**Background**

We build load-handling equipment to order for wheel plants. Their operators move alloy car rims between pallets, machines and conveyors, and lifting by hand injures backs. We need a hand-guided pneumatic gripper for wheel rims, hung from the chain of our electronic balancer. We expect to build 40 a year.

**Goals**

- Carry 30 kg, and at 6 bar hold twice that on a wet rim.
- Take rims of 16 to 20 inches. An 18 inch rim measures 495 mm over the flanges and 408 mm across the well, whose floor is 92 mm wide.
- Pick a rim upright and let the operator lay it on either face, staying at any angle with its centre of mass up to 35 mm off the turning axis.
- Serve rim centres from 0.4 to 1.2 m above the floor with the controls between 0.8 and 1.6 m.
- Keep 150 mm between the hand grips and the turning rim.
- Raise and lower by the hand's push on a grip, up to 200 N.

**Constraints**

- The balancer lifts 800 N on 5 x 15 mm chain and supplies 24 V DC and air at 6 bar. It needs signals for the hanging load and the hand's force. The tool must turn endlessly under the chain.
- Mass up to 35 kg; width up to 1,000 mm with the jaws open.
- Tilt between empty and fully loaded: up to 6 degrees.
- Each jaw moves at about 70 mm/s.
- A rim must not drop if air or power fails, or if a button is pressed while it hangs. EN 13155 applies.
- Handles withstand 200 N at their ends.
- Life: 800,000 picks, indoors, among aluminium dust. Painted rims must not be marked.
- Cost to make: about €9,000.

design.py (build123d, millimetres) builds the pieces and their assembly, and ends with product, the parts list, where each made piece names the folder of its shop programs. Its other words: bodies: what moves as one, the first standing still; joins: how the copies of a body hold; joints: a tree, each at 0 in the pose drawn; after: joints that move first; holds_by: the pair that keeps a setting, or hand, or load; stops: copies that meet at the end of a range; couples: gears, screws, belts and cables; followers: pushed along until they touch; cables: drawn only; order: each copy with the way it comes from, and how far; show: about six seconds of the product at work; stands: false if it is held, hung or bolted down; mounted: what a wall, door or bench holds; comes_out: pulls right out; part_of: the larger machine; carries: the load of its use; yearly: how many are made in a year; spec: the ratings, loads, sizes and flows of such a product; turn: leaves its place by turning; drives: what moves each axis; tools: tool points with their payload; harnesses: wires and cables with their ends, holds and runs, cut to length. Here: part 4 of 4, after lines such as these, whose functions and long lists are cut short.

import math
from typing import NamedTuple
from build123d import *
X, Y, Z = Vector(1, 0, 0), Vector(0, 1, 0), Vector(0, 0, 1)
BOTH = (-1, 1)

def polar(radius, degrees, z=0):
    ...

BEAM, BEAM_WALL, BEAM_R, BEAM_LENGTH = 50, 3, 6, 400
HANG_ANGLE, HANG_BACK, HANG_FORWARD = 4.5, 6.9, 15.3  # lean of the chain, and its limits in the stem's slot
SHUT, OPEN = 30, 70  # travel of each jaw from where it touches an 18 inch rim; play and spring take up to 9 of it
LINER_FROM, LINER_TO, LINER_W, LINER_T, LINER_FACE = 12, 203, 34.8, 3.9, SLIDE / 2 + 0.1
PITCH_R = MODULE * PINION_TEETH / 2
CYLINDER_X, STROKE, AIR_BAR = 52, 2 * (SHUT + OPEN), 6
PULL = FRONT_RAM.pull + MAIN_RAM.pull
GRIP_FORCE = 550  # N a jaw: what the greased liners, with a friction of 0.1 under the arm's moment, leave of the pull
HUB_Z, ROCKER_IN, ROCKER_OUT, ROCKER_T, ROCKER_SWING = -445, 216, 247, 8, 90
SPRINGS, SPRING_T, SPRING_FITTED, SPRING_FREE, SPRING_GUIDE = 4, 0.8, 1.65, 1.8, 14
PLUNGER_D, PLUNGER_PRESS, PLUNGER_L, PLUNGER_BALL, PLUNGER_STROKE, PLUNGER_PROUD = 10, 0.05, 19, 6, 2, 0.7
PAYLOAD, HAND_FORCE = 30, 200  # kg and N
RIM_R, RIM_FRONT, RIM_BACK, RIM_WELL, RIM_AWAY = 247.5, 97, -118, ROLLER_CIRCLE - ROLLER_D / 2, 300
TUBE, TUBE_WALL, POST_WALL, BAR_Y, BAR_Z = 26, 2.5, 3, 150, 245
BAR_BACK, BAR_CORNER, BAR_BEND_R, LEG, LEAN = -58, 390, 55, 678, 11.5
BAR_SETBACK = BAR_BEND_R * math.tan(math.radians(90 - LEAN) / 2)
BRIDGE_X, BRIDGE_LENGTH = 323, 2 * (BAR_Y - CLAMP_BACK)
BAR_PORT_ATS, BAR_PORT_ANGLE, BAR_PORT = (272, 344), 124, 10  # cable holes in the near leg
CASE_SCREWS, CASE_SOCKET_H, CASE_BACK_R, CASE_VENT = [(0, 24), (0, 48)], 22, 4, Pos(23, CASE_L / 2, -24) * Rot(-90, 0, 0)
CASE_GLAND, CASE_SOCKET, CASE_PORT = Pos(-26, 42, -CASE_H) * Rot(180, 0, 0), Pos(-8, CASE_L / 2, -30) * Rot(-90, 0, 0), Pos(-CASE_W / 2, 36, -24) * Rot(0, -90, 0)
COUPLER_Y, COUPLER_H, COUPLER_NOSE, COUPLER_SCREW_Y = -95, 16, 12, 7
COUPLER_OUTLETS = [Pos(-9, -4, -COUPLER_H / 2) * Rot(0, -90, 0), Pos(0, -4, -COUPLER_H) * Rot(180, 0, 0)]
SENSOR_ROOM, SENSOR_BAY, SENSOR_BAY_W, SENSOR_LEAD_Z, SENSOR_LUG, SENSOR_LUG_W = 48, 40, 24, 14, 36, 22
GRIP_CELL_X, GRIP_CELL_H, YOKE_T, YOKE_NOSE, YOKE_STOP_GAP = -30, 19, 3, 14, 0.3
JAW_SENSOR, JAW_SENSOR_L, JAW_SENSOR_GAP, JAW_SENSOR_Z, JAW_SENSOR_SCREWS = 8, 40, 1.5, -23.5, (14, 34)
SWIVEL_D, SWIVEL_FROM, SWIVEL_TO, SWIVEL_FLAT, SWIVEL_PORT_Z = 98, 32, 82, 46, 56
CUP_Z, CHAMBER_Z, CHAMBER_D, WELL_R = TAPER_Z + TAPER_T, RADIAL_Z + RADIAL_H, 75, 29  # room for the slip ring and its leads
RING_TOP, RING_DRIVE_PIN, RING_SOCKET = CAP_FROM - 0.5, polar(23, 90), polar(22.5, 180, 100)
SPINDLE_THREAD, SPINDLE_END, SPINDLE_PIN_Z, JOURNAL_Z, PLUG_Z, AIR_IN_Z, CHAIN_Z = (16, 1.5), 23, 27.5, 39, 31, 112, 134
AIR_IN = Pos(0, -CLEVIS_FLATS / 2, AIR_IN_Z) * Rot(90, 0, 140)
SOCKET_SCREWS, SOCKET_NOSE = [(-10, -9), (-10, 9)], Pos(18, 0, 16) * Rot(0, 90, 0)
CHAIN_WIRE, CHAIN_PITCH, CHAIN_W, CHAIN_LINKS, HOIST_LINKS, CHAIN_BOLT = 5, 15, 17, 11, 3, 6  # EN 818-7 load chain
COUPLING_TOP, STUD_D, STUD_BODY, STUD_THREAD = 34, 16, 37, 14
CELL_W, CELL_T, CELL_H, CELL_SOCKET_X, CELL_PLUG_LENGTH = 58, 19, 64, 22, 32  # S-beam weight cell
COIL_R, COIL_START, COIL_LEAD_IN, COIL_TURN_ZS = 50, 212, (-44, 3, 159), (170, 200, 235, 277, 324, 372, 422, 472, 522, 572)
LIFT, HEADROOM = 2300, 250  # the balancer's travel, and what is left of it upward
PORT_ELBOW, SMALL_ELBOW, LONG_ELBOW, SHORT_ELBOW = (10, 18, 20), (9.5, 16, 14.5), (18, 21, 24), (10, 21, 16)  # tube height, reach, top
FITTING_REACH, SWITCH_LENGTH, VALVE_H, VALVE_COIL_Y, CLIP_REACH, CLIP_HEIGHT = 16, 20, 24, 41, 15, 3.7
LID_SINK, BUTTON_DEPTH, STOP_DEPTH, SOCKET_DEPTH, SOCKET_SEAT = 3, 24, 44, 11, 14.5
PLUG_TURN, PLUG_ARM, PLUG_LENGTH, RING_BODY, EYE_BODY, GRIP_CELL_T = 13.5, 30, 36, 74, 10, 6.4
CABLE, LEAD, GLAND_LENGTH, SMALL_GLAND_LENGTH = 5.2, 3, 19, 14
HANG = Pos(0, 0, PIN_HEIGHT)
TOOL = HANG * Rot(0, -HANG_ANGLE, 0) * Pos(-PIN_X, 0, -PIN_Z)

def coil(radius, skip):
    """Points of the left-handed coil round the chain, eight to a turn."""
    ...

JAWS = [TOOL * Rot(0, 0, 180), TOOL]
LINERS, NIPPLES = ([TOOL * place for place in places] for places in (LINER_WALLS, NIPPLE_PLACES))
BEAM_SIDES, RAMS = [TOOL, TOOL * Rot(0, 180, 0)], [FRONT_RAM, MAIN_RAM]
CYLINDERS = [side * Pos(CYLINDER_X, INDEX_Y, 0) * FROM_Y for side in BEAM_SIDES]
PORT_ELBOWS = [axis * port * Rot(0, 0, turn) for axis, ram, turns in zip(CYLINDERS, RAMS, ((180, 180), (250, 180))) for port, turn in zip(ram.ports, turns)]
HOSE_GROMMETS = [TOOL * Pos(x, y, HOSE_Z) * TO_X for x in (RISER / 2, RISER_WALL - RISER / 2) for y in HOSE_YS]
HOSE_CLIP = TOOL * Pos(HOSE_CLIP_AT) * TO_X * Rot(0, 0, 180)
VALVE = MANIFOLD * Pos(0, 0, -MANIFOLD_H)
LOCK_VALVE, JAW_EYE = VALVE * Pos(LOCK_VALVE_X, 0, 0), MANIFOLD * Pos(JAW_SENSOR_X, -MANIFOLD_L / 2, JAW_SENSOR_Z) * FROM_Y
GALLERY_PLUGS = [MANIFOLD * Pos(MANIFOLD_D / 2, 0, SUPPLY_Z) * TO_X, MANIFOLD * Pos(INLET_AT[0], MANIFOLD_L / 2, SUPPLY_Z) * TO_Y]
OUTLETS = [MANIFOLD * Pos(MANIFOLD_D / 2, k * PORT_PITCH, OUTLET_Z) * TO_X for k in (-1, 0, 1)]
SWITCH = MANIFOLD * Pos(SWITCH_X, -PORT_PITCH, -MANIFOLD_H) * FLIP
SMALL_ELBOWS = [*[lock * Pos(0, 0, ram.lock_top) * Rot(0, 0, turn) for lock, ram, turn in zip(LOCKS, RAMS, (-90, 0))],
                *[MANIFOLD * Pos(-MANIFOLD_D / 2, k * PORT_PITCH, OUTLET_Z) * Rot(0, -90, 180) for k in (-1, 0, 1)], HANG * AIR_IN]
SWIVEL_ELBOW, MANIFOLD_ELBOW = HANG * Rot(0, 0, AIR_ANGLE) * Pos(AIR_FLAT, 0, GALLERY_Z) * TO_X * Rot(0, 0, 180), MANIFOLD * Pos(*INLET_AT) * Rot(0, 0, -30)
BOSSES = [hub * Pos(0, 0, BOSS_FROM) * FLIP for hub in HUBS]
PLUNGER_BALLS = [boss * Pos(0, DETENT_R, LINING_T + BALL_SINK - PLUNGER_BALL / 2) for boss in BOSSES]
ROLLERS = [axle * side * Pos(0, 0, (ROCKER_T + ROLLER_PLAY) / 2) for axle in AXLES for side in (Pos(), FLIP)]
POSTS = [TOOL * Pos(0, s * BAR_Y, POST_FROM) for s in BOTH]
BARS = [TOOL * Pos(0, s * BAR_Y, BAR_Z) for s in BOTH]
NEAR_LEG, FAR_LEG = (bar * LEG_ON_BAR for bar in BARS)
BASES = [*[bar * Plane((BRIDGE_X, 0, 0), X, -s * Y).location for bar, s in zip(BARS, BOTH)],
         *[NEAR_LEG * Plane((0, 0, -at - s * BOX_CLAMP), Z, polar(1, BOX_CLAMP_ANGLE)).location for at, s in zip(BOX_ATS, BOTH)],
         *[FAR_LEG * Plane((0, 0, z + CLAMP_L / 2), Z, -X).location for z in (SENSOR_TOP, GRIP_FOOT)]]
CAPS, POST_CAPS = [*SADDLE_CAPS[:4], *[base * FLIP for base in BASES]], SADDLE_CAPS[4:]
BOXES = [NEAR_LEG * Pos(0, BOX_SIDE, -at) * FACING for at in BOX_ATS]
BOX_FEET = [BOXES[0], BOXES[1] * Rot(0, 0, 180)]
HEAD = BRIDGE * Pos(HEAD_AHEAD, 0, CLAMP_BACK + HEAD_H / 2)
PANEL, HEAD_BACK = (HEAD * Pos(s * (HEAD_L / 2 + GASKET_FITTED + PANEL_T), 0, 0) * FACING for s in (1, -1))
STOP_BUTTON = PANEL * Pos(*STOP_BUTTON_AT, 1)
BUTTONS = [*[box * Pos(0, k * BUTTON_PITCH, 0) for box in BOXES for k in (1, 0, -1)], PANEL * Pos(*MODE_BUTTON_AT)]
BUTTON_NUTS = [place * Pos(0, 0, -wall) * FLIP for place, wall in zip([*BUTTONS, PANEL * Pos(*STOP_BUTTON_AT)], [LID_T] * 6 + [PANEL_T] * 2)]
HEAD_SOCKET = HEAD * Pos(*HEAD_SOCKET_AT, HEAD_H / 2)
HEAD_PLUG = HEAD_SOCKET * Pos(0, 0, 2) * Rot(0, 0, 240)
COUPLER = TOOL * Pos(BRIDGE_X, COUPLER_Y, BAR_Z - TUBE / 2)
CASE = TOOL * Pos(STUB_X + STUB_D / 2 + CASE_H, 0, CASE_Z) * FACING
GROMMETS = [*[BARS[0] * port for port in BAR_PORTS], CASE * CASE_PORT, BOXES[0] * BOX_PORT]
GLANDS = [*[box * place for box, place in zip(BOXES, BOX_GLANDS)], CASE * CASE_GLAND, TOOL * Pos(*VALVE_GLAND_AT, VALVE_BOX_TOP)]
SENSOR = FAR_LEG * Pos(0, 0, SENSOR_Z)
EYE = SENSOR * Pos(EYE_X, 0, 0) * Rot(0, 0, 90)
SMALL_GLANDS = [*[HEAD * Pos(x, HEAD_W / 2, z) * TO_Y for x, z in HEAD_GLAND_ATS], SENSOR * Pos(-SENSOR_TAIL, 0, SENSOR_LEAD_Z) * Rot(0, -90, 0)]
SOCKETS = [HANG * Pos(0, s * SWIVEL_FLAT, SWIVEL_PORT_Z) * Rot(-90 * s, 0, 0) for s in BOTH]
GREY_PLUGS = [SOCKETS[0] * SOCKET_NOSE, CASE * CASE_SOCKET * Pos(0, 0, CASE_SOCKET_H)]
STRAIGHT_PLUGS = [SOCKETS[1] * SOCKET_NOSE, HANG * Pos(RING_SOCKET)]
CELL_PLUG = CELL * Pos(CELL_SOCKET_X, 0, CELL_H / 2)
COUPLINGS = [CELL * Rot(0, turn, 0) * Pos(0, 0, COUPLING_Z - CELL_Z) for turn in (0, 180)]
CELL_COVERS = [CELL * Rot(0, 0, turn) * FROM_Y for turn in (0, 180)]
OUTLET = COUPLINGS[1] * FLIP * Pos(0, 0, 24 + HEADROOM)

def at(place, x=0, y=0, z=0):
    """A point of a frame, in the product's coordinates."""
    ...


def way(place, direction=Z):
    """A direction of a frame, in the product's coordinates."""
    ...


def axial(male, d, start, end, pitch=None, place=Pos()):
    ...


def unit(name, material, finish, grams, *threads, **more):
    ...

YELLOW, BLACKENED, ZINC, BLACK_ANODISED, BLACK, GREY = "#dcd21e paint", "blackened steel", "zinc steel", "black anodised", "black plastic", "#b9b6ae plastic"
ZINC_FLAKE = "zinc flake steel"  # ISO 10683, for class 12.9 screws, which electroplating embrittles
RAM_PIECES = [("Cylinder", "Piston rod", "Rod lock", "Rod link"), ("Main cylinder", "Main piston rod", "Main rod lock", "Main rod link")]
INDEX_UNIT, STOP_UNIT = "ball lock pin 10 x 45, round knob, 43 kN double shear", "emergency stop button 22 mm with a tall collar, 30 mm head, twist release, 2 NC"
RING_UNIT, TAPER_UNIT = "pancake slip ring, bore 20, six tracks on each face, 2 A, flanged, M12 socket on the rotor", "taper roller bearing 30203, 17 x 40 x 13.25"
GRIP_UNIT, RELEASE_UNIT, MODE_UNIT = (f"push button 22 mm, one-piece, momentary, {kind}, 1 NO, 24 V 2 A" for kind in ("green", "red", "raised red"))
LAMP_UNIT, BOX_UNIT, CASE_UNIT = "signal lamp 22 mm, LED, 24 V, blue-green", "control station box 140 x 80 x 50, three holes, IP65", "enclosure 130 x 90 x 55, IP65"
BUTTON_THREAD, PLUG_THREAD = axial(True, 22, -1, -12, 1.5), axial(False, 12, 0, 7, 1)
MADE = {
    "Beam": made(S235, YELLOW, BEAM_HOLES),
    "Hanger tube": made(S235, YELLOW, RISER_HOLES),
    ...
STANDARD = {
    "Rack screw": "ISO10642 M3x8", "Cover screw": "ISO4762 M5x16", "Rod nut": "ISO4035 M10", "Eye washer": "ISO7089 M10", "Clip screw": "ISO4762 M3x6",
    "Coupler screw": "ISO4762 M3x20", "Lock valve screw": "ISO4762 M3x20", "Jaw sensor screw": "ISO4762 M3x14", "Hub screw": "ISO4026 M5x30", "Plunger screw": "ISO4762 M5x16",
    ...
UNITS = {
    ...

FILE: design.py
    "Rim": unit("alloy car rim 7.5J x 18", "aluminium", "#b9bbc0 paint", 12000, prop=True),
    "Tube plug": unit("ribbed tube plug for round tube 26 x 2.5", "LDPE", "dark grey plastic", 4),
    "Upper button box": unit(BOX_UNIT + ", base with two entries", "PC", "#dcd21e plastic", 85),
    "Lower button box": unit(BOX_UNIT + ", base with one entry", "PC", "#dcd21e plastic", 85),
    "Button box lid": unit(BOX_UNIT + ", lid", "PC", GREY, 42),
    "Grip button": unit(GRIP_UNIT, "PA6", "dark grey plastic", 16, BUTTON_THREAD),
    "Grip button cap": unit(GRIP_UNIT, "PC", "#23936f plastic", 2),
    "Release button": unit(RELEASE_UNIT, "PA6", "dark grey plastic", 16, BUTTON_THREAD),
    "Release button cap": unit(RELEASE_UNIT, "PC", "#c3342a plastic", 2),
    "Lamp": unit(LAMP_UNIT, "PA6", "#3f8f96 plastic", 14, BUTTON_THREAD),
    "Lamp lens": unit(LAMP_UNIT, "PC", "#8ff0f5 plastic", 3),
    "Mode button": unit(MODE_UNIT, "PA6", "dark grey plastic", 16, BUTTON_THREAD),
    "Mode button cap": unit(MODE_UNIT, "PC", "#d8362e plastic", 4),
    "Button nut": unit("fixing ring M22 x 1.5", "PA6", GREY, 2, axial(False, 22, 0, 5, 1.5)),
    "Gland": unit("cable gland M12 x 1.5, for 3 to 6.5 mm", "PA6", "dark grey plastic", 4, axial(True, 12, 0, -7, 1.5)),
    "Gland nut": unit("gland lock nut M12 x 1.5", "PA6", GREY, 1, axial(False, 12, 0, 3, 1.5)),
    "Small gland": unit("cable gland M8 x 1.25, for 2.5 to 4 mm", "PA6", BLACK, 2, axial(True, 8, 0, -7)),
    "Small gland nut": unit("gland lock nut M8 x 1.25", "PA6", GREY, 1, axial(False, 8, 0, 3)),
    "Head spacer": unit("hexagon standoff M4 x 95, female both ends", "aluminium", "aluminium", 10, axial(False, 4, 0, 12), axial(False, 4, 83, 95)),
    "Stop legend": unit("yellow legend disc 45 for a 22 mm emergency stop", "PVC", "#d2a614 plastic", 2),
    "Emergency stop": unit(STOP_UNIT, "PA6", BLACK, 14, BUTTON_THREAD),
    "Emergency stop head": unit(STOP_UNIT, "PA6", "#c3282a plastic", 9),
    "Emergency stop contacts": unit(STOP_UNIT, "PA6", GREY, 28),
    "Head socket": unit("circular connector M12 A, 12 pins, male, panel, 30 V, 1.5 A", "brass", "nickel", 14, axial(True, 12, 0, -7, 1.5), axial(True, 12, 2, 9, 1)),
    "Enclosure socket": unit("circular connector M12 A, 12 pins, male, panel, raised, 30 V, 1.5 A", "PA6", BLACK, 10, axial(True, 12, 0, -7, 1.5),
                             axial(True, 12, CASE_SOCKET_H, CASE_SOCKET_H + 7, 1)),
    "Cable coupler": unit("angled cable coupler, 4 poles, screw terminals, 30 V, 4 A", "PA6", "#8d9094 plastic", 12),
    "Angled plug": unit("moulded cable plug M12 A, 12 pins, female, angled, 30 V, 1.5 A", "PA6", BLACK, 14, PLUG_THREAD),
    "Straight plug": unit("moulded cable plug M12 A, 12 pins, female, straight, 30 V, 1.5 A", "PA6", BLACK, 12, PLUG_THREAD),
    "Grey plug": unit("cable plug M12 A, 12 pins, female, square body, 30 V, 1.5 A", "PA6", "#8d9094 plastic", 14, PLUG_THREAD),
    "Enclosure": unit(CASE_UNIT + ", base", "PC", GREY, 100),
    "Enclosure vent": unit("pressure-equalising vent plug M12 x 1.5, IP68", "PA6", BLACK, 3, axial(True, 12, 0, -7, 1.5)),
    "Enclosure lid": unit(CASE_UNIT + ", lid", "PC", "clear", 48),
    "Handle cell": unit("miniature S-beam load cell 200 N, 350 ohm, 2 mV/V, overload stops, M3", "aluminium", "aluminium", 9,
                        *[axial(False, 3, s * GRIP_CELL_H / 2, s * (GRIP_CELL_H / 2 - 4)) for s in BOTH]),
    "Photo eye": unit("retro-reflective photoelectric sensor 24 V, PNP, with lead", "ABS", "#5c7796 plastic", 12),
    "Reflector": unit("self-adhesive prism reflector 18", "acrylic", "white plastic", 2),
    "Taper bearing cone": unit(TAPER_UNIT, "bearing steel 100Cr6", "ground steel", 50),
    "Taper bearing cup": unit(TAPER_UNIT, "bearing steel 100Cr6", "ground steel", 25),
    "Hanger nut": unit("nylon-insert lock nut M8, full height, ISO 7040, class 10", "steel", ZINC, 6, axial(False, 8, 0, 9.2)),
    "Spindle nut": unit("thin castle nut M16 x 1.5, DIN 979", "steel", ZINC, 22, axial(False, SPINDLE_THREAD[0], 0, 13, SPINDLE_THREAD[1])),
    "Spindle plug": unit("socket plug DIN 906 M10 x 1, precoated with sealant", "steel", ZINC, 3, axial(True, 10, 0, -8, 1)),
    "Spindle pin": unit("spring pin 3 x 24 ISO 8752", "spring steel", BLACKENED, 1),
    "Stud pin": unit("spring pin 3 x 24 ISO 8752", "spring steel", BLACKENED, 1),
    "Chain bolt": unit("shoulder screw 6 x 20, M5, ISO 7379, 12.9", "steel", ZINC_FLAKE, 8, axial(True, 5, 0, -9.5)),
    "Slip ring stator": unit(RING_UNIT, "aluminium", "aluminium", 150),
    "Slip ring rotor": unit(RING_UNIT, "PBT-GF30", BLACK, 40, axial(True, 12, 0, 7, 1, Pos(RING_SOCKET))),
    "Swivel socket": unit("angled surface socket M12 A, 12 pins, male, 30 V, 1.5 A", "PA6", BLACK, 38, axial(True, 12, 0, 7, 1, SOCKET_NOSE)),
    "Chain": unit(f"load chain 5 x 15 EN 818-7, {CHAIN_LINKS} links, breaks at 31 kN", "alloy steel", ZINC, 90),
    "Hoist chain": unit(f"load chain 5 x 15 EN 818-7, the balancer's last {HOIST_LINKS} links, breaks at 31 kN", "alloy steel", ZINC, 25),
    "Weight cell": unit("S-beam load cell 2 kN, M12, built-in amplifier 4 to 20 mA, 24 V, M8 socket", "alloy steel", BLACKENED, 480,
                        *[axial(False, 12, s * CELL_H / 2, s * (CELL_H / 2 - STUD_THREAD - 3)) for s in BOTH], axial(True, 8, 0, 7, 1, Pos(CELL_SOCKET_X, 0, CELL_H / 2))),
    "Cell plug": unit("moulded cable plug M8 A, 4 pins, female, straight, screened, 30 V, 3 A", "PA6", BLACK, 6, axial(False, 8, 0, 7, 1)),
    "Coiled hose": unit("pre-coiled polyurethane air hose 4 x 2.5, the last turns of the balancer's", "TPU", BLACK, 18, flexible=True),
    "Chain outlet": unit("chain outlet and top stop of the electronic balancer", "PA6", BLACK, 20),
}


def n(name, *numbers):
    return [f"{name}-{k}" for k in numbers or (1,)]


def nth(name, k, count):
    """The k-th set of count copies."""
    return n(name, *range((k - 1) * count + 1, k * count + 1))


def put(names, place=None, direction=Z, travel=45):
    return {"put": names, "from": way(place, direction), "travel": travel} if place else {"put": names}


def group(name, steps, place, direction=Z, travel=60):
    return [{"group": name, "steps": steps}, put([f"@{name}"], place, direction, travel)]


def copies_in(steps):
    return [name for step in steps for name in (copies_in(step["steps"]) if "steps" in step else step["put"]) if name[0] != "@"]


def clamp_steps(*numbers):
    return [step for k in numbers for step in (put(n("Clamp cap", k), CAPS[k - 1]), put(nth("Clamp screw", k, 2), CAPS[k - 1]))]


def gland_steps(*numbers):
    return [step for k in numbers for step in (put(n("Gland", k), GLANDS[k - 1], travel=14), put(n("Gland nut", k), GLANDS[k - 1], -Z, 10))]


def button_steps(name, top, k, place):
    return [put(n(name, k) + n(top, k), BUTTONS[place - 1]), put(n("Button nut", place), BUTTON_NUTS[place - 1])]


def liner_steps(k):
    """A liner goes in slightly tipped, and its peg then drops into the wall; the slide keeps it there."""
    place = LINERS[k - 1]
    pack, fitting = group(f"liner {k}", [put(n("Liner", k)), put(n("Liner shim", k), place)], place, X, 200)
    return [pack, {**fitting, "turn": {"at": at(place, BEAM_LENGTH / 2, 0, LINER_T), "axis": way(place, -Y), "angle": 1}}]


def slide_steps(k):
    jaw = JAWS[k - 1]
    return group(f"slide {k}", [put(n("Slide", k)), put(n("End fitting", k), jaw, Y), put(n("Rack shim", k), jaw, -Y), put(n("Rack", k), jaw, -Y),
                                put(nth("Rack screw", k, 3), jaw, X)], jaw, Y, 300)


def cylinder_steps(k):
    side, axis, (*bought, link) = BEAM_SIDES[k - 1], CYLINDERS[k - 1], [f"{name}-1" for name in RAM_PIECES[k - 1]]
    fittings = [*[put(n("Port elbow", j), PORT_ELBOWS[j - 1]) for j in (2 * k - 1, 2 * k)], put(n("Small elbow", k), side)]
    steps = [put(bought), put([link], axis), put(n("Rod nut", k), axis),
             put(n("Rod end", k) + n("Rod end ball", k), axis), *fittings]
    return [{"group": f"cylinder {k}", "steps": steps}, {"put": [f"@cylinder {k}"], "path": [[15 * v for v in way(side, X)], [100 * v for v in way(TOOL, -Z)]]},
            put(n("Eye washer", k, k + 2), TOOL), put(n("Eye pin", k, k + 2), side, X)]


def roller_steps(k):
    place = ROLLERS[k - 1]
    return [*group(f"roller {k}", [put(n("Roller", k)), put(n("Roller bush", k), place)], place), put(n("Roller washer", k), place), put(n("Roller screw", k), place)]


def arm_steps(k):
    jaw, axles = JAWS[k - 1], (2 * k - 1, 2 * k)
    rollers = [step for j in range(4 * k - 3, 4 * k + 1) for step in roller_steps(j)]
    rocker = [put(n("Rocker disc", k)), put(n("Hub shaft", k), jaw, Y), put(n("Rocker", k), jaw, -Y), put(nth("Disc pin", k, 2), jaw, Y), put(n("Friction disc", k), jaw, Y),
              put(n("Roller axle", *axles), jaw, X), *rollers]
    return [{"group": f"rocker {k}", "steps": rocker},
            *group(f"arm {k}", [put(n("Arm spigot", k)), put(n("Arm inner strip", k), jaw, -Y, 140), put(n("Arm outer strip", k), jaw, Y, 60),
                                put(n("Arm cheek", 2 * k - 1), jaw, -X), put(n("Arm cheek", 2 * k), jaw, X),
                                put(n("Hub boss", k), jaw, -Z), put(n("Hub bush", 2 * k - 1), jaw, -Y), put(n("Hub bush", 2 * k), jaw, Y), put(n("Stop screw", k), jaw, -Y),
                                put(n("Plunger", k) + n("Plunger ball", k), jaw, -Y), put(n("Plunger screw", k), BOSSES[k - 1], -X),
                                put(n("Friction lining", k), jaw, -Y), put([f"@rocker {k}"], jaw, -Y),
                                *[put([copy], jaw, Y) for copy in n("Thrust washer", k) + nth("Disc spring", k, SPRINGS) + n("Hub cap", k) + n("Hub screw", k)]], jaw, Y, 120),
            put(n("Index pin", k) + n("Index knob", k), jaw, Z, 80)]


def post_steps(k):
    return [*group(f"post {k}", [put(n("Post foot", k)), put(n("Post", k), TOOL), put(n("Clamp saddle", k), TOOL)], TOOL), put(nth("Foot screw", k, 4), TOOL)]


def box_steps(k, name, *more):
    return [*group(f"box bracket {k}", [put(n("Clamp base", k + 2)), put(n("Box bracket", k), BOX_FEET[k - 1], -Y)], BASES[k + 1], Z, 20), *clamp_steps(k + 6),
            *group(f"box {k}", [put(n(name)), *gland_steps(k), *more], BOXES[k - 1], Z, 70), *[put(nth(fixing, k, 2), BOXES[k - 1]) for fixing in ("Box washer", "Box screw")]]


def box_lid_steps(k):
    buttons = [step for j, pair in enumerate((("Grip button", "Grip button cap"), ("Release button", "Release button cap"), ("Lamp", "Lamp lens")))
               for step in button_steps(*pair, k, 3 * k - 2 + j)]
    return [*group(f"box lid {k}", [put(n("Button box lid", k)), *buttons], BOXES[k - 1]), put(nth("Lid screw", k, 4), BOXES[k - 1])]


def grip_bracket_steps(k):
    return [*group(f"grip bracket {k}", [put(n("Clamp base", k + 4)), put(n("Grip bracket", k), FAR_LEG, -X)], FAR_LEG, -X, 20), *clamp_steps(k + 8)]


def stud_steps(k):
    place = COUPLINGS[k - 1]
    return group(f"stud {k}", [put(n("Chain coupling", k)), put(n("Cell stud", k), place), put(n("Stud pin", k), place, X), put(n("Stud nut", k), place)], place, -Z)


def bolt_steps(k):
    return [put(n("Chain bolt", k), HANG, -Y), put(n("Chain nut", k), HANG, Y)]


ORDER = [
    put(n("Beam")), put(n("Hanger tube"), TOOL), put(n("Hanger plate"), TOOL), put(n("Post pad", 1, 2), TOOL), put(n("Cover nut", 1, 2), TOOL, -Z),
    *group("valve tray", [put(n("Valve tray")), put(n("Clinch nut", 1, 2, 3, 4), TOOL, Z, 10)], TOOL, -X),
    put(n("Rack guide"), TOOL, -Y, 220), *[step for k, _ in enumerate(LINERS, 1) for step in liner_steps(k)], *slide_steps(1), *slide_steps(2),
    put(n("Grease nipple", 1, 3), TOOL), put(n("Grease nipple", 2, 4), TOOL, -Z),  # filled with PTFE grease with the jaws shut, and again every month
    {"group": "pinion", "steps": [put(n("Pinion")), put(n("Pinion bush"), TOOL)]},
    *group("synchroniser", [put(n("Lower cover")), put(["@pinion"], TOOL), put(n("Pinion pin"), TOOL)], TOOL, -Z), put(n("Cover screw", 1, 2), TOOL, -Z),
    *cylinder_steps(2),
    *group("valve block", [put(n("Manifold")), put(n("Non-return valve"), TOOL), *[put(n("Gallery plug", k), GALLERY_PLUGS[k - 1]) for k in (1, 2)],
                           put(n("Pressure switch"), TOOL, -Z), put(n("Silencer", 1, 2) + n("Small elbow", 3, 4, 5), TOOL, -X), put(n("Push-in fitting", 1, 2, 3), TOOL, X),
                           put(n("Valve") + n("Lock valve"), TOOL, -Z), put(n("Valve screw", 1, 2) + n("Lock valve screw", 1, 2), TOOL, -Z),
                           put(n("Jaw sensor"), TOOL, -Y), put(n("Jaw sensor screw", 1, 2), TOOL, -Y)], TOOL, Y, 120),
    put(n("Manifold screw", 1, 2), TOOL), put(n("Manifold elbow"), TOOL), *gland_steps(4), put(n("Hose grommet", 1, 2, 3), TOOL, X),
    {"put": n("Hose grommet", 4, 5, 6), "path": [[12 * v for v in way(TOOL, X)], [70 * v for v in way(TOOL, Y)]]},
    put(n("Hose clip"), TOOL, X), put(n("Clip screw"), TOOL, X),
    *cylinder_steps(1), *post_steps(1), *post_steps(2),
    *group("handlebars", [put(n("Bridge")), put(n("Clamp base", 1), TOOL, -Y), put(n("Clamp base", 2), TOOL, Y), put(n("Button handlebar"), TOOL, -Y),
                          put(n("Sleeve handlebar"), TOOL, Y), *clamp_steps(5, 6), put(n("Grommet", 1, 2), GROMMETS[0])], TOOL),
    *clamp_steps(1, 2, 3, 4), put(n("Cable coupler"), TOOL, -Z), put(n("Coupler screw"), TOOL, -Z),

    *group("head", [put(n("Head shell")), put(n("Clamp saddle", 3), HEAD, -Z), put(n("Head socket"), HEAD), put(n("Gland nut", 5), HEAD, -Z, 14),
                    put(n("Small gland", 1, 2), HEAD, Y), put(n("Small gland nut", 1, 2), HEAD, -Y, 10)], HEAD),
    *group("enclosure post", [put(n("Enclosure post")), put(n("Post cap", 1, 2), HEAD)], HEAD, -Z), put(nth("Clamp screw", 6, 4), HEAD, -Z, 32),
    *group("head back", [put(n("Head back")), put(n("Board standoff", 1, 2, 3, 4), HEAD, -X), put(n("Signal board"), HEAD, X), put(n("Signal board screw", 1, 2, 3, 4), HEAD, X),
                         put(n("Head spacer", 1, 2, 3, 4), HEAD, X), put(nth("Head screw", 1, 4), HEAD, -X), put(n("Head gasket", 1), HEAD, X, 110)], HEAD, -X, 110),
    *box_steps(1, "Upper button box", put(n("Box grommet", 2), GROMMETS[3])), *box_steps(2, "Lower button box"),
    *group("enclosure", [put(n("Enclosure")), *gland_steps(3), put(n("Box grommet", 1), GROMMETS[2]), put(n("Enclosure socket") + n("Enclosure vent"), TOOL),
                         put(n("Gland nut", 6, 7), TOOL, -Z, 14), put(n("Interlock board"), CASE), put(n("Interlock board screw", 1, 2, 3, 4), CASE)], CASE, Z, 120),
    put(nth("Box washer", 3, 2), CASE), put(nth("Box screw", 3, 2), CASE),
    *grip_bracket_steps(1),
    {"group": "sleeve", "steps": [put(n("Sleeve")), put(n("Sleeve yoke"), FAR_LEG), put(n("Sleeve bush", 1), FAR_LEG)]},
    *group("sensing handle", [put(n("Sensor housing")), put(n("Lead bush"), FAR_LEG, -X), put(n("Handle cell"), FAR_LEG), put(n("Cell screw"), FAR_LEG, -Z), put(n("Small gland", 3), FAR_LEG, -X),
                              put(n("Yoke stop screw"), FAR_LEG, X), put(["@sleeve"], FAR_LEG, Z, 410), put(n("Yoke screw"), FAR_LEG), put(n("Sleeve collar"), FAR_LEG, -Z),
                              put(n("Sleeve leaf", 1), FAR_LEG), put(n("Leaf screw", 1, 2, 3, 4), FAR_LEG), put(n("Sleeve leaf", 2), FAR_LEG, -Z), put(n("Leaf screw", 5, 6), FAR_LEG, -Z),
                              put(n("Leaf spacer"), FAR_LEG, -X), put(n("Reflector bracket"), FAR_LEG, -X), put(n("Spacer screw", 1, 2), FAR_LEG, -Z), put(n("Sensor lid"), FAR_LEG),
                              put(n("Sensor lid screw", 1, 2), FAR_LEG), put(n("Eye bracket"), FAR_LEG, -Z), put(n("Eye bracket screw", 1, 2), FAR_LEG, -Z),
                              put(n("Photo eye"), FAR_LEG, -Y), put(n("Photo eye screw", 1, 2), FAR_LEG, -Y), put(n("Photo eye nut", 1, 2), FAR_LEG, Y)], FAR_LEG, -Z, 620),
    put(n("Sensor screw", 1, 2), FAR_LEG, Z, 16), *grip_bracket_steps(2),
    put(n("Reflector screw", 1, 2), FAR_LEG, -Z), put(n("Reflector nut", 1, 2), FAR_LEG, Z, 15), put(n("Reflector"), FAR_LEG),
    put(n("Tube plug", 1, 3), TOOL, -X), put(n("Tube plug", 2, 4), FAR_LEG, -Z),
    {"group": "spindle", "steps": [put(n("Swivel spindle")), put(n("Spindle plug"), HANG, -Z), put(n("Small elbow", 6), HANG, -Y), put(n("Swivel cap"), HANG, -Z, 90),
                                   put(n("Cap screw"), HANG, X)]},
    *group("swivel", [put(n("Swivel housing")), put(n("Swivel elbow"), SWIVEL_ELBOW), put(n("Swivel seal", 1), HANG, -Z), put(n("Swivel seal", 2), HANG),
                      put(n("Swivel bearing inner") + n("Swivel bearing outer"), HANG),
                      put(n("Slip ring stator") + n("Slip ring rotor"), HANG), put(n("Slip ring screw", 1, 2, 3, 4), HANG),
                      *[put(names, SOCKETS[k - 1]) for k in (1, 2) for names in (n("Swivel socket", k), nth("Socket screw", k, 2))],
                      put(["@spindle"], HANG, Z, 90), put(n("Taper bearing cup") + n("Taper bearing cone"), HANG, -Z),
                      put(n("Spindle nut"), HANG, -Z), put(n("Spindle pin"), HANG, X),
                      put(n("Swivel stem"), HANG, -Z), put(n("Stem screw", 1, 2, 3, 4), HANG, -Z)], HANG),
    put(n("Hanger sleeve"), HANG, -Y), put(n("Hanger bolt"), HANG, -Y, 55), put(n("Hanger nut"), HANG, Y), put(n("Chain"), HANG), *bolt_steps(1),
    *group("weight cell", [put(n("Weight cell")), *stud_steps(1), *stud_steps(2), put(n("Cell plug"), HANG),
                           *[put(n("Cell cover", k), CELL_COVERS[k - 1]) for k in (1, 2)], *[put(nth("Cell cover screw", k, 2), CELL_COVERS[k - 1]) for k in (1, 2)]], HANG),
    *bolt_steps(2), put(n("Hoist chain"), HANG), *bolt_steps(3), put(n("Straight plug", 2), HANG, Z, 20), put(n("Chain outlet"), HANG), {**put(n("Coiled hose")), "in_place": "wound"},
    put(n("Grey plug") + n("Straight plug"), HANG, X), put(n("Angled plug"), HEAD), put(n("Grey plug", 2), TOOL, Z, 12),
    *group("head panel", [put(n("Head panel")), put(n("Head gasket", 2), PANEL, -Z), *button_steps("Mode button", "Mode button cap", 1, 7), put(n("Stop legend"), PANEL),
                          put(n("Emergency stop") + n("Emergency stop head"), PANEL), put(n("Button nut", 8), PANEL, -Z), put(n("Emergency stop contacts"), PANEL, -Z)], PANEL),
    put(nth("Head screw", 2, 4), PANEL), *box_lid_steps(1), *box_lid_steps(2), put(n("Enclosure lid"), CASE), put(nth("Lid screw", 3, 4), CASE),
    put(n("Valve cover"), TOOL, -X, 160), put(n("Valve cover screw", 1, 2, 3, 4), TOOL, -Z),
    *arm_steps(1), put(n("Rim"), TOOL, Y, 120), *arm_steps(2),
]


def jaw_copies(k):
    singles = ("Slide", "End fitting", "Rack", "Rack shim", "Arm outer strip", "Arm inner strip", "Arm spigot", "Hub boss",
               "Index pin", "Index knob", "Stop screw", "Friction lining", "Plunger", "Plunger screw")
    return [*[f"{name}-{k}" for name in singles], *nth("Rack screw", k, 3), *[copy for name in ("Eye washer", "Eye pin", "Arm cheek", "Hub bush") for copy in nth(name, k, 2)]]


def rocker_copies(k):
    singles = ("Rocker", "Rocker disc", "Friction disc", "Hub shaft", "Thrust washer", "Hub cap", "Hub screw")
    return [*[f"{name}-{k}" for name in singles], *nth("Disc spring", k, SPRINGS), *nth("Disc pin", k, 2), *nth("Roller axle", k, 2),
            *[copy for name in ("Roller washer", "Roller screw") for copy in nth(name, k, 4)]]


def all_of(*names):
    return [copy for copy in copies_in(ORDER) if copy.rpartition("-")[0] in names]


BODIES = {
    "balancer": n("Chain outlet"),
    "chain": all_of("Coiled hose", "Hoist chain", "Chain", "Chain coupling", "Chain bolt", "Chain nut", "Cell stud", "Stud pin", "Stud nut", "Weight cell", "Cell plug", "Cell cover",
                    "Cell cover screw", "Swivel spindle", "Swivel cap", "Cap screw", "Spindle nut", "Spindle pin", "Spindle plug", "Slip ring rotor", "Swivel bearing inner",
                    "Taper bearing cone") + n("Straight plug", 2) + n("Small elbow", 6),
    "swivel": all_of("Swivel housing", "Swivel seal", "Swivel stem", "Stem screw", "Hanger sleeve", "Hanger bolt", "Hanger nut", "Taper bearing cup", "Swivel bearing outer",
                     "Slip ring stator", "Slip ring screw", "Swivel socket", "Socket screw") + n("Straight plug") + n("Swivel elbow") + n("Grey plug"),
    "near jaw": jaw_copies(1) + all_of("Piston rod", "Rod link", "Main piston rod", "Main rod link", "Rod nut", "Rod end", "Rod end ball"),
    "far jaw": jaw_copies(2) + all_of("Cylinder", "Rod lock", "Main cylinder", "Main rod lock", "Port elbow") + n("Small elbow", 1, 2),
    "pinion": all_of("Pinion", "Pinion bush"),
    "near rocker": rocker_copies(1),
    "far rocker": rocker_copies(2),
    "near ball": n("Plunger ball", 1),
    "far ball": n("Plunger ball", 2),
    **{f"roller {k}": n("Roller", k) + n("Roller bush", k) for k, _ in enumerate(ROLLERS, 1)},
    "rim": n("Rim"),
}
BODIES["frame"] = [copy for copy in copies_in(ORDER) if not any(copy in body for body in BODIES.values())]


def joined(kind, first, *others):
    return [[first, other, kind] for other in others]


def side_joins(k):
    cheeks, strips = nth("Arm cheek", k, 2), (f"Arm outer strip-{k}", f"Arm inner strip-{k}")
    return [*joined("weld", f"Slide-{k}", f"End fitting-{k}"), *[[cheek, strip, "weld"] for cheek in cheeks for strip in strips],
            *joined("weld", f"Arm spigot-{k}", *strips), *joined("glue", f"Hub boss-{k}", f"Friction lining-{k}"), *joined("press", f"Rocker disc-{k}", *nth("Disc pin", k, 2)),
            *joined("weld", f"Hub boss-{k}", *cheeks, *strips), *joined("press", f"Hub boss-{k}", *nth("Hub bush", k, 2), f"Plunger-{k}"),
            *joined("weld", f"Rocker disc-{k}", f"Hub shaft-{k}", f"Rocker-{k}"), *joined("weld", f"Post-{k}", f"Post foot-{k}", f"Clamp saddle-{k}"),
            *joined("weld", "Bridge-1", f"Clamp base-{k}"), *joined("weld", f"Box bracket-{k}", f"Clamp base-{k + 2}"),
            *joined("weld", f"Grip bracket-{k}", f"Clamp base-{k + 4}"),
            *joined("press", f"Rocker-{k}", *nth("Roller axle", k, 2)), *[[*pair, "press"] for pair in zip(nth("Roller", k, 4), nth("Roller bush", k, 4))]]


# All welds are MAG or TIG fillets, made before coating; the sleeve's yoke has three short stitches.
# Rod links and screws in metal without a lock nut are set with threadlocker; the clamps' screws are tightened to 5 N m, the hanger bolt, of class 10.9, to 30.
# The index pins lock with balls that a button frees, and the coiled hose is held by its elbow's collet
JOINS = [*joined("weld", "Beam-1", "Hanger tube-1", "Post pad-1", "Post pad-2", "Cover nut-1", "Cover nut-2", "Valve tray-1"), *joined("weld", "Hanger tube-1", "Hanger plate-1"),
         *side_joins(1), *side_joins(2), *joined("weld", "Sleeve-1", "Sleeve yoke-1"), *joined("glue", "Sleeve-1", "Sleeve bush-1", "Sleeve collar-1"),
         *joined("press", "Sensor housing-1", "Lead bush-1"), *[[f"Chain coupling-{k}", f"Stud pin-{k}", "press"] for k in (1, 2)],
         *joined("glue", "Head back-1", "Head gasket-1"), *joined("glue", "Head panel-1", "Head gasket-2"),
         *joined("weld", "Head shell-1", "Clamp saddle-3"), *joined("weld", "Enclosure post-1", *n("Post cap", 1, 2)),
         *joined("press", "Pinion-1", "Pinion bush-1"), *joined("press", "Valve tray-1", *all_of("Clinch nut")), *joined("press", "Head back-1", *all_of("Board standoff")),
         *joined("snap", "Hanger tube-1", *all_of("Hose grommet")), *joined("snap", "Button handlebar-1", *n("Grommet", 1, 2)),
         *joined("snap", "Enclosure-1", "Box grommet-1"), *joined("snap", "Upper button box-1", "Box grommet-2"), *joined("press", "Button handlebar-1", *n("Tube plug", 1, 2)),
         *joined("press", "Sleeve handlebar-1", *n("Tube plug", 3, 4)), *joined("glue", "Reflector bracket-1", "Reflector-1"), *joined("press", "Small elbow-6", "Coiled hose-1"),
         *joined("press", "Swivel spindle-1", "Spindle pin-1"), *joined("press", "Swivel housing-1", "Swivel bearing outer-1", "Taper bearing cup-1"),
         *[[f"Index pin-{k}", f"{other}-{k}", kind] for k in (1, 2) for other, kind in (("End fitting", "snap"), ("Index knob", "press"))]]

# Supplies, from the balancer through the coiled cable and the slip ring:
#   +24V   24 V, 65 mA, fused at 0.2 A on the signal board; there +5V, 20 mA, feeds the handle cell and its amplifier
#   +24VS  24 V, 220 mA, behind the balancer's safety relay, fused at 0.5 A on the interlock board
#   DOWN   24 V, 170 mA, fused at 0.3 A there; on whenever the weight cell finds no load in the tool, during a stop too
#   air    6 bar, 22 l/min, through the coiled hose, the swivel's gallery and the non-return valve: to the lock valve, and through the orifice to the valve
# Trunk cable:  emergency stop (two channels to the safety relay, which cuts the hoist and +24VS), mode button, and HAND, 12 +- 8 mA for +- 200 N
# Feed cable:   +24VS, DOWN and GRIPPED (pressure switch and jaw sensor in series, to the lamps and the balancer)
# Button loom:  grip buttons, fed from +24VS while DOWN is on; release buttons, fed from DOWN itself; lamps
# Valve cable:  the valve's two coils, 104 mA each, the lock valve's, 42 mA, pressure switch and jaw sensor
# The jaws move, and the rod locks are open, only while a button is held and no rim hangs. Letting go, or the stop, centres the valve and vents the locks;
# a caught hand can still be freed with a release button. Air that fails or comes back neither empties the cylinders nor opens the locks.
# The weight cell has a screened spiral cable of its own, which runs up to the balancer with the coiled hose.
TRUNK_NETS = ["+24V", "GND", "STOP1A", "STOP1B", "STOP2A", "STOP2B", "HAND", "EYE", "MODE"]
PANEL_NETS = ["STOP1A", "STOP1B", "STOP2A", "STOP2B", "V24", "MODE"]
CELL_NETS, EYE_NETS = ["+5V", "SIG+", "SIG-", "GND"], ["V24", "EYE", "GND"]
FEED_NETS, BUTTON_NETS = ["+24VS", "GND", "DOWN", "GRIPPED"], ["READY", "PRESS", "FREE", "OPEN", "GRIPPED", "GND"]
COIL_NETS = list(dict.fromkeys(TRUNK_NETS + FEED_NETS))
VALVE_NETS = ["GRIP", "OPEN", "LOCK", "GND", "V24S", "GRIPPED"]
COLOURS = ["brown", "blue", "white", "green", "pink", "yellow", "black", "grey", "red", "violet", "orange", "turquoise"]
EYE_COLOURS, JAW_SENSOR_COLOURS = ["brown", "black", "blue"], ["brown", "blue", "black"]  # IEC 60947-5-2: brown is the supply, blue 0 V and black the output


def end(on, by, place, point=(0, 0, 0), out=Z, **more):
    return {"on": on, "by": by, "at": at(place, *point), "out": way(place, out), **more}


def plug(socket, drawn, place, point=(0, 0, PLUG_LENGTH), out=Z):
    return end(socket, "M12 12", place, point, out, drawn=drawn)


def solder_cups(on, place, z, count):
    return end(on, "solder", place, (0, 0, z), -Z, pins={str(k + 1): at(place, *polar(3, 360 * k / count, z)) for k in range(count)})


def held(by, place, point=(0, 0, 0), along=Z):
    return {"by": by, "at": at(place, *point), "along": way(place, along)}


def tied(to, place, point, along):
    return {"tie": to, "at": at(place, *point), "along": way(place, along)}


def led(place, *points):
    return [at(place, *point) for point in points]


def cable(kind, d, nets, start="a", finish="b", colours=COLOURS):
    return {"kind": kind, "d": d, "from": start, "to": finish, "cores": [[net, str(k + 1), str(k + 1), colours[k], 0.15] for k, net in enumerate(nets)]}


def wires(nets, size, pins=None, colours=COLOURS):
    """From the pins of end a in turn to those named, or to the same pins of end b."""
    return [[net, f"a.{k + 1}", pins[k] if pins else f"b.{k + 1}", f"{size} {colours[k]}", 0.15] for k, net in enumerate(nets)]


def line(name, after, a, b, run, **contents):
    return {"name": name, "after": after, "ends": {"a": a, "b": b}, "runs": [run], **contents}


def hose(d):
    return [{"kind": "black PU air hose", "d": d, "from": "a", "to": "b"}]


def ring_leads(name, k, nets):
    side = BOTH[k - 1]
    return line(name, "Slip ring screw-1", end("Slip ring stator-1", "lead", HANG, (0, side * WELL_R, CHAMBER_Z + 1), -Z, row=way(HANG, X), pitch=0.9),
                solder_cups(f"Swivel socket-{k}", SOCKETS[k - 1], 0, len(nets)), ["a", 64, "b"], wires=wires(nets, "AWG28"))


def port_end(k):
    return end(f"Port elbow-{k}", "fitting", PORT_ELBOWS[k - 1], (PORT_ELBOW[1], 0, PORT_ELBOW[0]), X)


def elbow_end(k):
    return end(f"Small elbow-{k}", "fitting", SMALL_ELBOWS[k - 1], (SMALL_ELBOW[1], 0, SMALL_ELBOW[0]), X)


def barrel_ties(k, first):
    """An opening hose is tied along the hidden side of its barrel, as far as the rear port."""
    ram = RAMS[k - 1]
    return {f"tie{j}": tied(f"{RAM_PIECES[k - 1][0]}-1", CYLINDERS[k - 1], polar(ram.barrel / 2 + 2.2, ram.port_angles[1], z), Z) for j, z in ((1, first), (2, 95))}


def front_hose(name, k, fitting, run, **holds):
    outlet = end(f"Push-in fitting-{k}", "fitting", OUTLETS[k - 1], (0, 0, FITTING_REACH))
    holds["grommet"] = held(f"Hose grommet-{k}", HOSE_GROMMETS[k - 1], (0, 0, -1.5))
    later = {"after": "Eye pin-1"}
    return line(name, "Push-in fitting-1", outlet, fitting | later, ["a", 96, "grommet", *run, "b"], holds={key: hold | later for key, hold in holds.items()}, cables=hose(4))


def sensor_lead(name, k, kind, sensor, nets, run, colours=COLOURS, **holds):
    """Both leads lie side by side under the far handlebar and behind the bridge."""
    aside = (k - 1) * (LEAD + 0.4)
    holds |= {"bar": tied("Sleeve handlebar-1", BAR_BEND, (0, aside, BAR_BEND_R - 16), X), "clamp": tied("Bridge-1", TOOL, (BRIDGE_X - 15, 108, BAR_Z + aside), Y),
              "gland": held(f"Small gland-{k}", SMALL_GLANDS[k - 1], (0, 0, 8))}
    return line(name, "Reflector-1", sensor, {"board": "Signal board-1", "ref": f"J{k + 2}", "fitted_in_place": True}, run, holds=holds,
                cables=[cable(kind, LEAD, nets, colours=colours)])


def sensor_plug(mate, out, **more):
    return {"by": "JST SM 3", "body": "frame", "mates": mate, "at": at(TOOL, -90, -28, 6), "out": way(TOOL, out), "row": way(TOOL), **more}


def button_end(on, k):
    return end(on, "screw", BUTTONS[k], (0, 0, -BUTTON_DEPTH), -Z, row=way(BUTTONS[k], Y), pitch=8)


BUTTON_CHAINS = {net: [f"a.{k + 1}", f"{key}1.{pin}", f"{key}2.{pin}"] for k, (net, key, pin) in
                 enumerate(zip(BUTTON_NETS, ("grip", "grip", "release", "release", "lamp", "lamp"), (1, 2) * 3))}
CELL_COIL = [point + Z * 5 for point in coil(COIL_R, -8)]
BAR_ENTRY, BAR_BEND, CABLE_COIL = polar(30, BAR_PORT_ANGLE), BARS[1] * Pos(BAR_CORNER - BAR_SETBACK, 0, -BAR_BEND_R) * Rot(0, 35, 0), coil(COIL_R - 4.8, 3)

HARNESSES = [
    line("Coiled cable", "Chain outlet-1", plug("Slip ring rotor-1", "Straight plug-2", STRAIGHT_PLUGS[1]),
         {"by": "open", "body": "chain", "at": at(HANG, *CABLE_COIL[-1]), "out": way(HANG, CABLE_COIL[-2] - CABLE_COIL[-1])},
         {"via": ["a", 2400, *led(HANG, (-22, 6, 156), (-15, 26, 174), *CABLE_COIL[:-1]), "b"], "dressed": True}, cables=[cable("12x0.14 black PUR spiral cable", CABLE, COIL_NETS)]),
    line("Weight cell cable", "Chain outlet-1", end("Weight cell-1", "M8 4", CELL_PLUG, (0, 0, CELL_PLUG_LENGTH), drawn="Cell plug-1"),
         {"by": "open", "body": "chain", "at": at(HANG, *CELL_COIL[-1]), "out": way(HANG, CELL_COIL[-2] - CELL_COIL[-1])},
         {"via": ["a", 376, *led(HANG, (22, -8, 500), (10, -32, 522), *CELL_COIL[:-1]), "b"], "dressed": True},
         cables=[cable("4x0.14 black screened PUR spiral cable", 4, ["CELL+", "WEIGHT+", "CELL-", "WEIGHT-"])]),
    ring_leads("Feed leads", 1, FEED_NETS),
    ring_leads("Trunk leads", 2, TRUNK_NETS),
    line("Trunk cable", "Grey plug-2", plug("Swivel socket-2", "Straight plug-1", STRAIGHT_PLUGS[0]), plug("Head socket-1", "Angled plug-1", HEAD_PLUG, (PLUG_ARM, 0, PLUG_TURN), X),
         ["a", 440, *led(TOOL, (195, 58, 137), (232, 25, 141), (239, -15, 157), (245, -48, 190), (268, -66, 226), (294, -73, 268), (304, -70, 314), (303, -42, 343)), "b"],
         cables=[cable("10x0.25 black PUR cable", 8, TRUNK_NETS)]),
    line("Feed cable", "Grey plug-2", plug("Swivel socket-1", "Grey plug-1", GREY_PLUGS[0]), end("Cable coupler-1", "mould", COUPLER * COUPLER_OUTLETS[0], (0, 0, COUPLER_NOSE)),
         ["a", 228, *led(TOOL, (230, -64, 136), (262, -76, 150), (268, -92, 185), (278, -99, 216)), "b"], cables=[cable("4x0.34 black PUR cable", CABLE, FEED_NETS)]),
    line("Feed tail", "Box screw-5", end("Cable coupler-1", "mould", COUPLER * COUPLER_OUTLETS[1], (0, 0, COUPLER_NOSE)), {"board": "Interlock board-1", "ref": "J1", "fitted_in_place": True},
         ["a", 145, *led(TOOL, (318, -92, 170), (302, -64, 143), (305, -34, 133)), "gland", 120, *led(CASE, (-25, 32, -18), (-22, 0, -14)), "b"],
         holds={"gland": held("Gland-3", GLANDS[2], (0, 0, 12))}, cables=[cable("4x0.34 black PUR cable", CABLE, FEED_NETS)]),
    line("Head socket leads", "Head screw-1", {"board": "Signal board-1", "ref": "J1"}, solder_cups("Head socket-1", HEAD_SOCKET, -SOCKET_DEPTH, len(TRUNK_NETS)),
         ["a", 65, at(HEAD, -4, 23, 3), "b"], wires=wires(TRUNK_NETS, "AWG26")),
    {"name": "Panel loom", "after": "Grey plug-2",
     "ends": {"a": {"board": "Signal board-1", "ref": "J2"}, "mode": button_end("Mode button-1", 6),
              "stop": end("Emergency stop contacts-1", "screw", STOP_BUTTON, (0, 0, -STOP_DEPTH), -Z, row=way(PANEL, Y), pitch=6)},
     "holds": {"fork": {"at": at(HEAD, -12, -6, -12), "along": way(HEAD, X)}},
     "runs": [["a", 70, "fork"], ["fork", 50, "stop"], ["fork", 75, "mode"]],
     "wires": wires(PANEL_NETS, "AWG24", ["stop.1", "stop.2", "stop.3", "stop.4", "mode.1", "mode.2"])},
    sensor_lead("Handle cell lead", 1, "4x0.08 black screened cable", end("Handle cell-1", "lead", SENSOR, (GRIP_CELL_X - GRIP_CELL_T / 2, 0, SENSOR_LEAD_Z), -X), CELL_NETS,
                ["a", 37, "outlet", 136, *led(TOOL, (316, 150, 148), (342, 150, 178), (366, 150, 200)), "bar", 115, *led(TOOL, (345, 150, 222), (320, 146, 217), (302, 132, 228)), "clamp",
                 75, *led(TOOL, (304, 92, 258), (305, 90, 278)), "gland", 54, "b"], outlet=held("Small gland-3", SMALL_GLANDS[2], (0, 0, 8))),
    sensor_lead("Photo eye lead", 2, "3x0.08 black cable", end("Photo eye-1", "lead", EYE, (1, 12, -25), Y), EYE_NETS,
                ["a", 185, *led(TOOL, (328, 156, 102), (320, 160, 142), (342, 158, 180), (366, 154, 200)), "bar", 121, *led(TOOL, (345, 154, 222), (319, 150, 217), (299, 135, 228)), "clamp",
                 90, *led(TOOL, (300, 94, 262), (300, 92, 294)), "gland", 45, "b"], EYE_COLOURS),
    {"name": "Button loom", "after": "Box screw-5",
     "ends": {"a": {"board": "Interlock board-1", "ref": "J2"},
              **{f"{key}{k}": button_end(f"{name}-{k}", 3 * k - 3 + j) for k in (1, 2) for j, (key, name) in enumerate((("grip", "Grip button"), ("release", "Release button"), ("lamp", "Lamp")))}},
     "holds": {**{f"gland{k}": held(f"Gland-{k}", GLANDS[k - 1], (0, 0, 12)) for k in (1, 2)},
               **{f"fork{k}": {"at": at(BOXES[k - 1], -20, 10, -38), "along": way(BOXES[0], Y)} for k in (1, 2)}},
     "runs": [{"via": ["a", 170, at(CASE, -22, 26, -22), at(GROMMETS[2]), at(GROMMETS[3]), at(BOXES[0], 0, 52, -42), "fork1"], "cover": "grey sleeve"},
              ["fork1", 100, "gland1"], ["gland2", 80, "fork2"],
              {"via": ["gland1", 210, *led(NEAR_LEG, BAR_ENTRY - Z * (BAR_PORT_ATS[0] - 3), -Z * (BAR_PORT_ATS[0] + 12), -Z * (BAR_PORT_ATS[1] - 12), BAR_ENTRY - Z * (BAR_PORT_ATS[1] + 3)), "gland2"],
               "cover": "grey sleeve"},
              *[[f"fork{k}", 85, f"{key}{k}"] for k in (1, 2) for key in ("grip", "release", "lamp")]],
     "wires": [[net, a, b, f"AWG24 {colour}", 0.17] for (net, pins), colour in zip(BUTTON_CHAINS.items(), COLOURS) for a, b in zip(pins, pins[1:])]},
    line("Enclosure socket leads", "Box screw-5", {"board": "Interlock board-1", "ref": "J3"}, solder_cups("Enclosure socket-1", CASE * CASE_SOCKET, -SOCKET_DEPTH, len(VALVE_NETS)),
         ["a", 65, at(CASE, 6, 20, -22), "b"], wires=wires(VALVE_NETS, "AWG24")),
    {"name": "Valve cable", "after": "Grey plug-2",
     "ends": {"plug": plug("Enclosure socket-1", "Grey plug-2", GREY_PLUGS[1]), "a": {"by": "strip", "body": "frame", "at": at(GLANDS[3], z=-12), "along": way(TOOL, -Z)},
              "switch": end("Pressure switch-1", "solder", SWITCH, (0, -6.5, SWITCH_LENGTH - 6), -Y, row=way(TOOL), pitch=3),
              "lock": end("Lock valve-1", "solder", LOCK_VALVE, (0, 6, -29), Y, row=way(TOOL, X), pitch=3),
              "sensor": sensor_plug("Jaw sensor lead.b", Y, fitted_in_place=True),
              "common": {"by": "splice", "body": "frame", "at": at(TOOL, -86, 34, 2), "along": way(TOOL, -Y), "fitted_in_place": True},
              **{key: end("Valve-1", "solder", VALVE, (7.5, s * VALVE_COIL_Y, -20), X, row=way(TOOL), pitch=3) for key, s in zip(("grip", "open"), BOTH)}},
     "holds": {"bridge": tied("Bridge-1", TOOL, (BRIDGE_X, 85, BAR_Z - 16), Y), "bar": tied("Sleeve handlebar-1", BARS[1], (240, 16, -2), X),
               "bar2": tied("Sleeve handlebar-1", BARS[1], (150, 16, -2), X), "bar3": tied("Sleeve handlebar-1", BARS[1], (65, 16, -2), X),
               "post": tied("Post-2", POSTS[1], (0, 16, 140), Z), "post2": tied("Post-2", POSTS[1], (0, 16, 75), Z), "gland": held("Gland-4", GLANDS[3], (0, 0, 12))},
     "runs": [["plug", 122, *led(TOOL, (368, 8, 236), (345, 48, 230)), "bridge", 138, *led(TOOL, (310, 122, 222), (285, 158, 226)), "bar", 91, "bar2", 86, "bar3", 115, at(TOOL, 18, 178, 226), "post", 66,
               "post2", 185, *led(TOOL, (-18, 155, 72), (-48, 110, 74), (-68, 70, 88)), "gland", 24, "a"],
              {"via": ["a", 55, *led(TOOL, (-80, 55, 27), (-82, 56, 12)), "open"], "dressed": True}, {"via": ["a", 44, *led(TOOL, (-80, 53, 27), (-82, 50, 12)), "common"], "dressed": True},
              ["common", 85, *led(TOOL, (-98, 20, -12), (-122, 36, -15)), "lock"], ["common", 31, "switch"],
              {"via": ["common", 72, *led(TOOL, (-88, 14, -6), (-92, -10, -10)), "grip"], "dressed": True},
              ["common", 55, "sensor"]],
     "cables": [cable("6x0.25 black PUR cable", CABLE, VALVE_NETS, "plug", "a")],
     "wires": [*wires(VALVE_NETS, "0.25 mm2", ["grip.1", "open.1", "lock.1", "common", "switch.1", "sensor.3"]),
               ["PRESSED", "switch.2", "sensor.1", "0.25 mm2 grey", 0.05],
               *[["GND", "common", f"{key}.2", "0.25 mm2 green", 0.11] for key in ("grip", "open", "lock", "sensor")]]},
    line("Jaw sensor lead", "Grey plug-2", end("Jaw sensor-1", "lead", JAW_EYE, (-JAW_SENSOR_L, 0, JAW_SENSOR / 2), -X, row=way(TOOL, Y), pitch=1.6), sensor_plug("Valve cable.sensor", -Y),
         ["a", 80, *led(TOOL, (-130, -48, 18), (-110, -58, 10)), "b"], wires=wires(["PRESSED", "GND", "GRIPPED"], "AWG26", colours=JAW_SENSOR_COLOURS)),
    line("Supply hose", "Grey plug-2", end("Swivel elbow-1", "fitting", SWIVEL_ELBOW, (LONG_ELBOW[1], 0, LONG_ELBOW[0]), X),
         end("Manifold elbow-1", "fitting", MANIFOLD_ELBOW, (SHORT_ELBOW[1], 0, SHORT_ELBOW[0]), X),
         ["a", 335, *led(TOOL, (40, -20, 200), (32, 20, 200), (20, 65, 165), (5, 80, 105), (-28, 50, 74), (-58, 33, 60)), "b"], cables=hose(6)),
    front_hose("Front gripping hose", 1, port_end(1), [245, *led(TOOL, (42, 10, 44), (36, -22, 46), (44, -82, 50), (68, -78, 28))]),
    front_hose("Front lock hose", 2, elbow_end(1), [95, at(TOOL, 44, 22, 52), "clip", 195, *led(TOOL, (22, -84, 60), (38, -110, 46), (54, -86, 28))],
               clip=held("Hose clip-1", HOSE_CLIP, (CLIP_REACH, 0, CLIP_HEIGHT), Y)),
    front_hose("Front opening hose", 3, port_end(2), [180, *led(TOOL, (46, 50, 50), (52, 15, 62), (44, -10, 42), (39, 6, 17)), "tie1", 147, "tie2", 58], **barrel_ties(1, 240)),
    line("Rear gripping hose", "Manifold elbow-1", elbow_end(3), port_end(3), ["a", 150, *led(TOOL, (-156, -10, -25), (-118, -22, -44)), "b"], cables=hose(4)),
    line("Rear lock hose", "Manifold elbow-1", elbow_end(4), elbow_end(2), ["a", 150, *led(TOOL, (-154, 2, -20), (-115, -32, -30)), "b"], cables=hose(4)),
    line("Rear opening hose", "Manifold elbow-1", elbow_end(5), port_end(4), ["a", 180, *led(TOOL, (-152, 28, -25), (-116, 18, -36), (-84, 36, -20)), "tie1", 102, "tie2", 58, "b"],
         holds=barrel_ties(2, 195), cables=hose(4)),
]


def turn_rim(angle):
    """A gripped rim turns with both rockers; one rocker turns alone only in the empty tool."""
    return {"near tilt": angle, "far tilt": angle, "rim.turn": angle}


SIDES = [(1, "near"), (2, "far")]

product = {
    "name": "Wheel rim gripper for an electronic chain balancer",
    "yearly": 40,
    "pieces": {**{name: {"folder": name.lower().replace(" ", "_"), **piece} for name, piece in MADE.items()},
               **{name: {"bought": size, **({"finish": ZINC} if "ISO" in size else {})} for name, size in STANDARD.items()}, **UNITS},
    "bodies": BODIES,
    "joins": JOINS,
    "joints": [
        {"name": "lift", "type": "cord", "on": "balancer", "moves": "chain", "at": at(OUTLET, z=24), "axis": [0, 0, -1], "range": [-HEADROOM, LIFT - HEADROOM]},
        {"name": "swivel", "type": "hinge", "on": "chain", "moves": "swivel", "at": at(HANG, z=SWIVEL_PORT_Z), "axis": [0, 0, 1]},
        {"name": "hang", "type": "hinge", "on": "swivel", "moves": "frame", "at": at(HANG), "axis": [0, 1, 0],
         "range": [HANG_ANGLE - HANG_FORWARD, HANG_ANGLE + HANG_BACK], "holds_by": ["Hanger sleeve-1", "Hanger plate-1"]},
        {"name": "clamp", "type": "slide", "on": "frame", "moves": "near jaw", "at": at(JAWS[0], y=LINER_TO), "axis": [0, -1, 0], "range": [-SHUT, OPEN],
         "after": {"rim.slide": RIM_AWAY}},  # only empty jaws reach the end of the stroke
        {"name": "far clamp", "type": "slide", "on": "frame", "moves": "far jaw", "at": at(JAWS[1], y=LINER_TO), "axis": [0, 1, 0], "range": [-SHUT, OPEN]},
        {"name": "pinion", "type": "hinge", "on": "frame", "moves": "pinion", "at": at(TOOL), "axis": way(TOOL)},
        # Lining and detent hold the rockers; with a rim in them they turn together, and singly only once it is away
        *[{"name": f"{side} tilt", "type": "hinge", "on": f"{side} jaw", "moves": f"{side} rocker", "at": at(BOSSES[k - 1]), "axis": [0, 1, 0],
           "range": [-ROCKER_SWING, ROCKER_SWING], "after": {"clamp": OPEN, "rim.slide": RIM_AWAY},
           "holds_by": [f"Friction lining-{k}", f"Friction disc-{k}"]} for k, side in SIDES],
        *[{"name": f"{side} detent", "type": "slide", "on": f"{side} jaw", "moves": f"{side} ball", "at": at(PLUNGER_BALLS[k - 1]), "axis": way(BOSSES[k - 1], -Z),
           "range": [0, PLUNGER_STROKE - 0.2]} for k, side in SIDES],
        *[{"name": f"roller {k}", "type": "hinge", "on": "near rocker" if k <= 4 else "far rocker", "moves": f"roller {k}", "at": at(place), "axis": way(place)}
          for k, place in enumerate(ROLLERS, 1)],
        {"name": "rim", "type": "turn-slide", "on": "frame", "moves": "rim", "at": at(TOOL, z=HUB_Z), "axis": way(TOOL, -X), "about": [0, 1, 0],
         "range": {"slide": [0, RIM_AWAY], "turn": [-ROCKER_SWING, ROCKER_SWING]}, "comes_out": True, "after": {"clamp": OPEN}},
    ],
    "stops": [*[{"joint": "hang", "at": HANG_ANGLE + end, "between": ["Hanger plate-1", "Swivel stem-1"]} for end in (-HANG_FORWARD, HANG_BACK)],
              *[{"joint": "clamp", "at": end, "between": ["Piston rod-1", "Cylinder-1"]} for end in (-SHUT, OPEN)],
              *[{"joint": f"{side} tilt", "at": s * ROCKER_SWING, "between": [f"Rocker disc-{k}", f"Stop screw-{k}"]} for k, side in SIDES for s in BOTH]],
    "followers": [{"joint": f"{side} detent", "between": [f"Plunger ball-{k}", f"Friction disc-{k}"], "toward": -1} for k, side in SIDES],
    "couples": [{"follows": "pinion", "drive": "clamp", "ratio": math.degrees(1 / PITCH_R), "between": ["Pinion-1", "Rack-1"]},
                {"follows": "far clamp", "drive": "pinion", "ratio": math.radians(PITCH_R), "between": ["Rack-2", "Pinion-1"]}],
    # Both cylinders and both rod locks work in parallel; the lift's drive is the balancer's
    "drives": [{"joint": "clamp", "by": ["Main cylinder-1", "Main piston rod-1"], "rated": GRIP_FORCE, "peak": PULL, "speed": 70, "brake": True}],
    "tools": [{"on": "Rocker-1", "at": at(TOOL, z=HUB_Z), "payload_kg": PAYLOAD}],
    "cables": [{"d": 12, "finish": ZINC, "through": [["balancer", at(OUTLET, z=24), [0, 0, -1]], ["chain", at(OUTLET, z=20 - HEADROOM), [0, 0, -1]]]}],  # the chain that the balancer pays out
    "harnesses": HARNESSES,
    "order": ORDER,
    "show": [{"move": {"lift": -HEADROOM, "swivel": 60}, "seconds": 1}, {"move": turn_rim(-ROCKER_SWING), "seconds": 1}, {"move": turn_rim(0), "seconds": 1},
             {"move": {"lift": 0, "swivel": 0}, "seconds": 1}, {"move": {"clamp": OPEN}, "seconds": 1.1}, {"move": {"rim.slide": RIM_AWAY}, "seconds": 0.7},
             {"move": {"rim.slide": 0}, "seconds": 0.7}, {"move": {"clamp": 0}, "seconds": 1.1}],
    "carries": [{"on": n("Rocker", 1, 2), "newtons": 10 * PAYLOAD}],
    "stands": False,
    "mounted": n("Chain outlet"),
    "part_of": "electronic chain balancer",
    "spec": {"grams": 31500, "volts": 24, "watts": 5,
             "work": [{"drive": "clamp", "by": "fluid", "out": "far clamp", "travel": SHUT + OPEN, "newtons": 500, "rated": PULL}],
             "loads": [{"joint": "clamp", "newtons": PULL},
                       *[{"on": copy, "newtons": HAND_FORCE, "way": way(TOOL, -X), "at": at(leg, z=50 - LEG)}
                         for copy, leg in (("Button handlebar-1", NEAR_LEG), ("Sleeve handlebar-1", FAR_LEG))],
                       *[{"in": copy, "bar": AIR_BAR} for copy in ("Swivel spindle-1", "Manifold-1")]],
             "flows": [{"of": "air", "bar": AIR_BAR, "in": at(HANG * AIR_IN, z=-5), "out": at(SWIVEL_ELBOW, z=-9), "bore": 2.5}]},
}
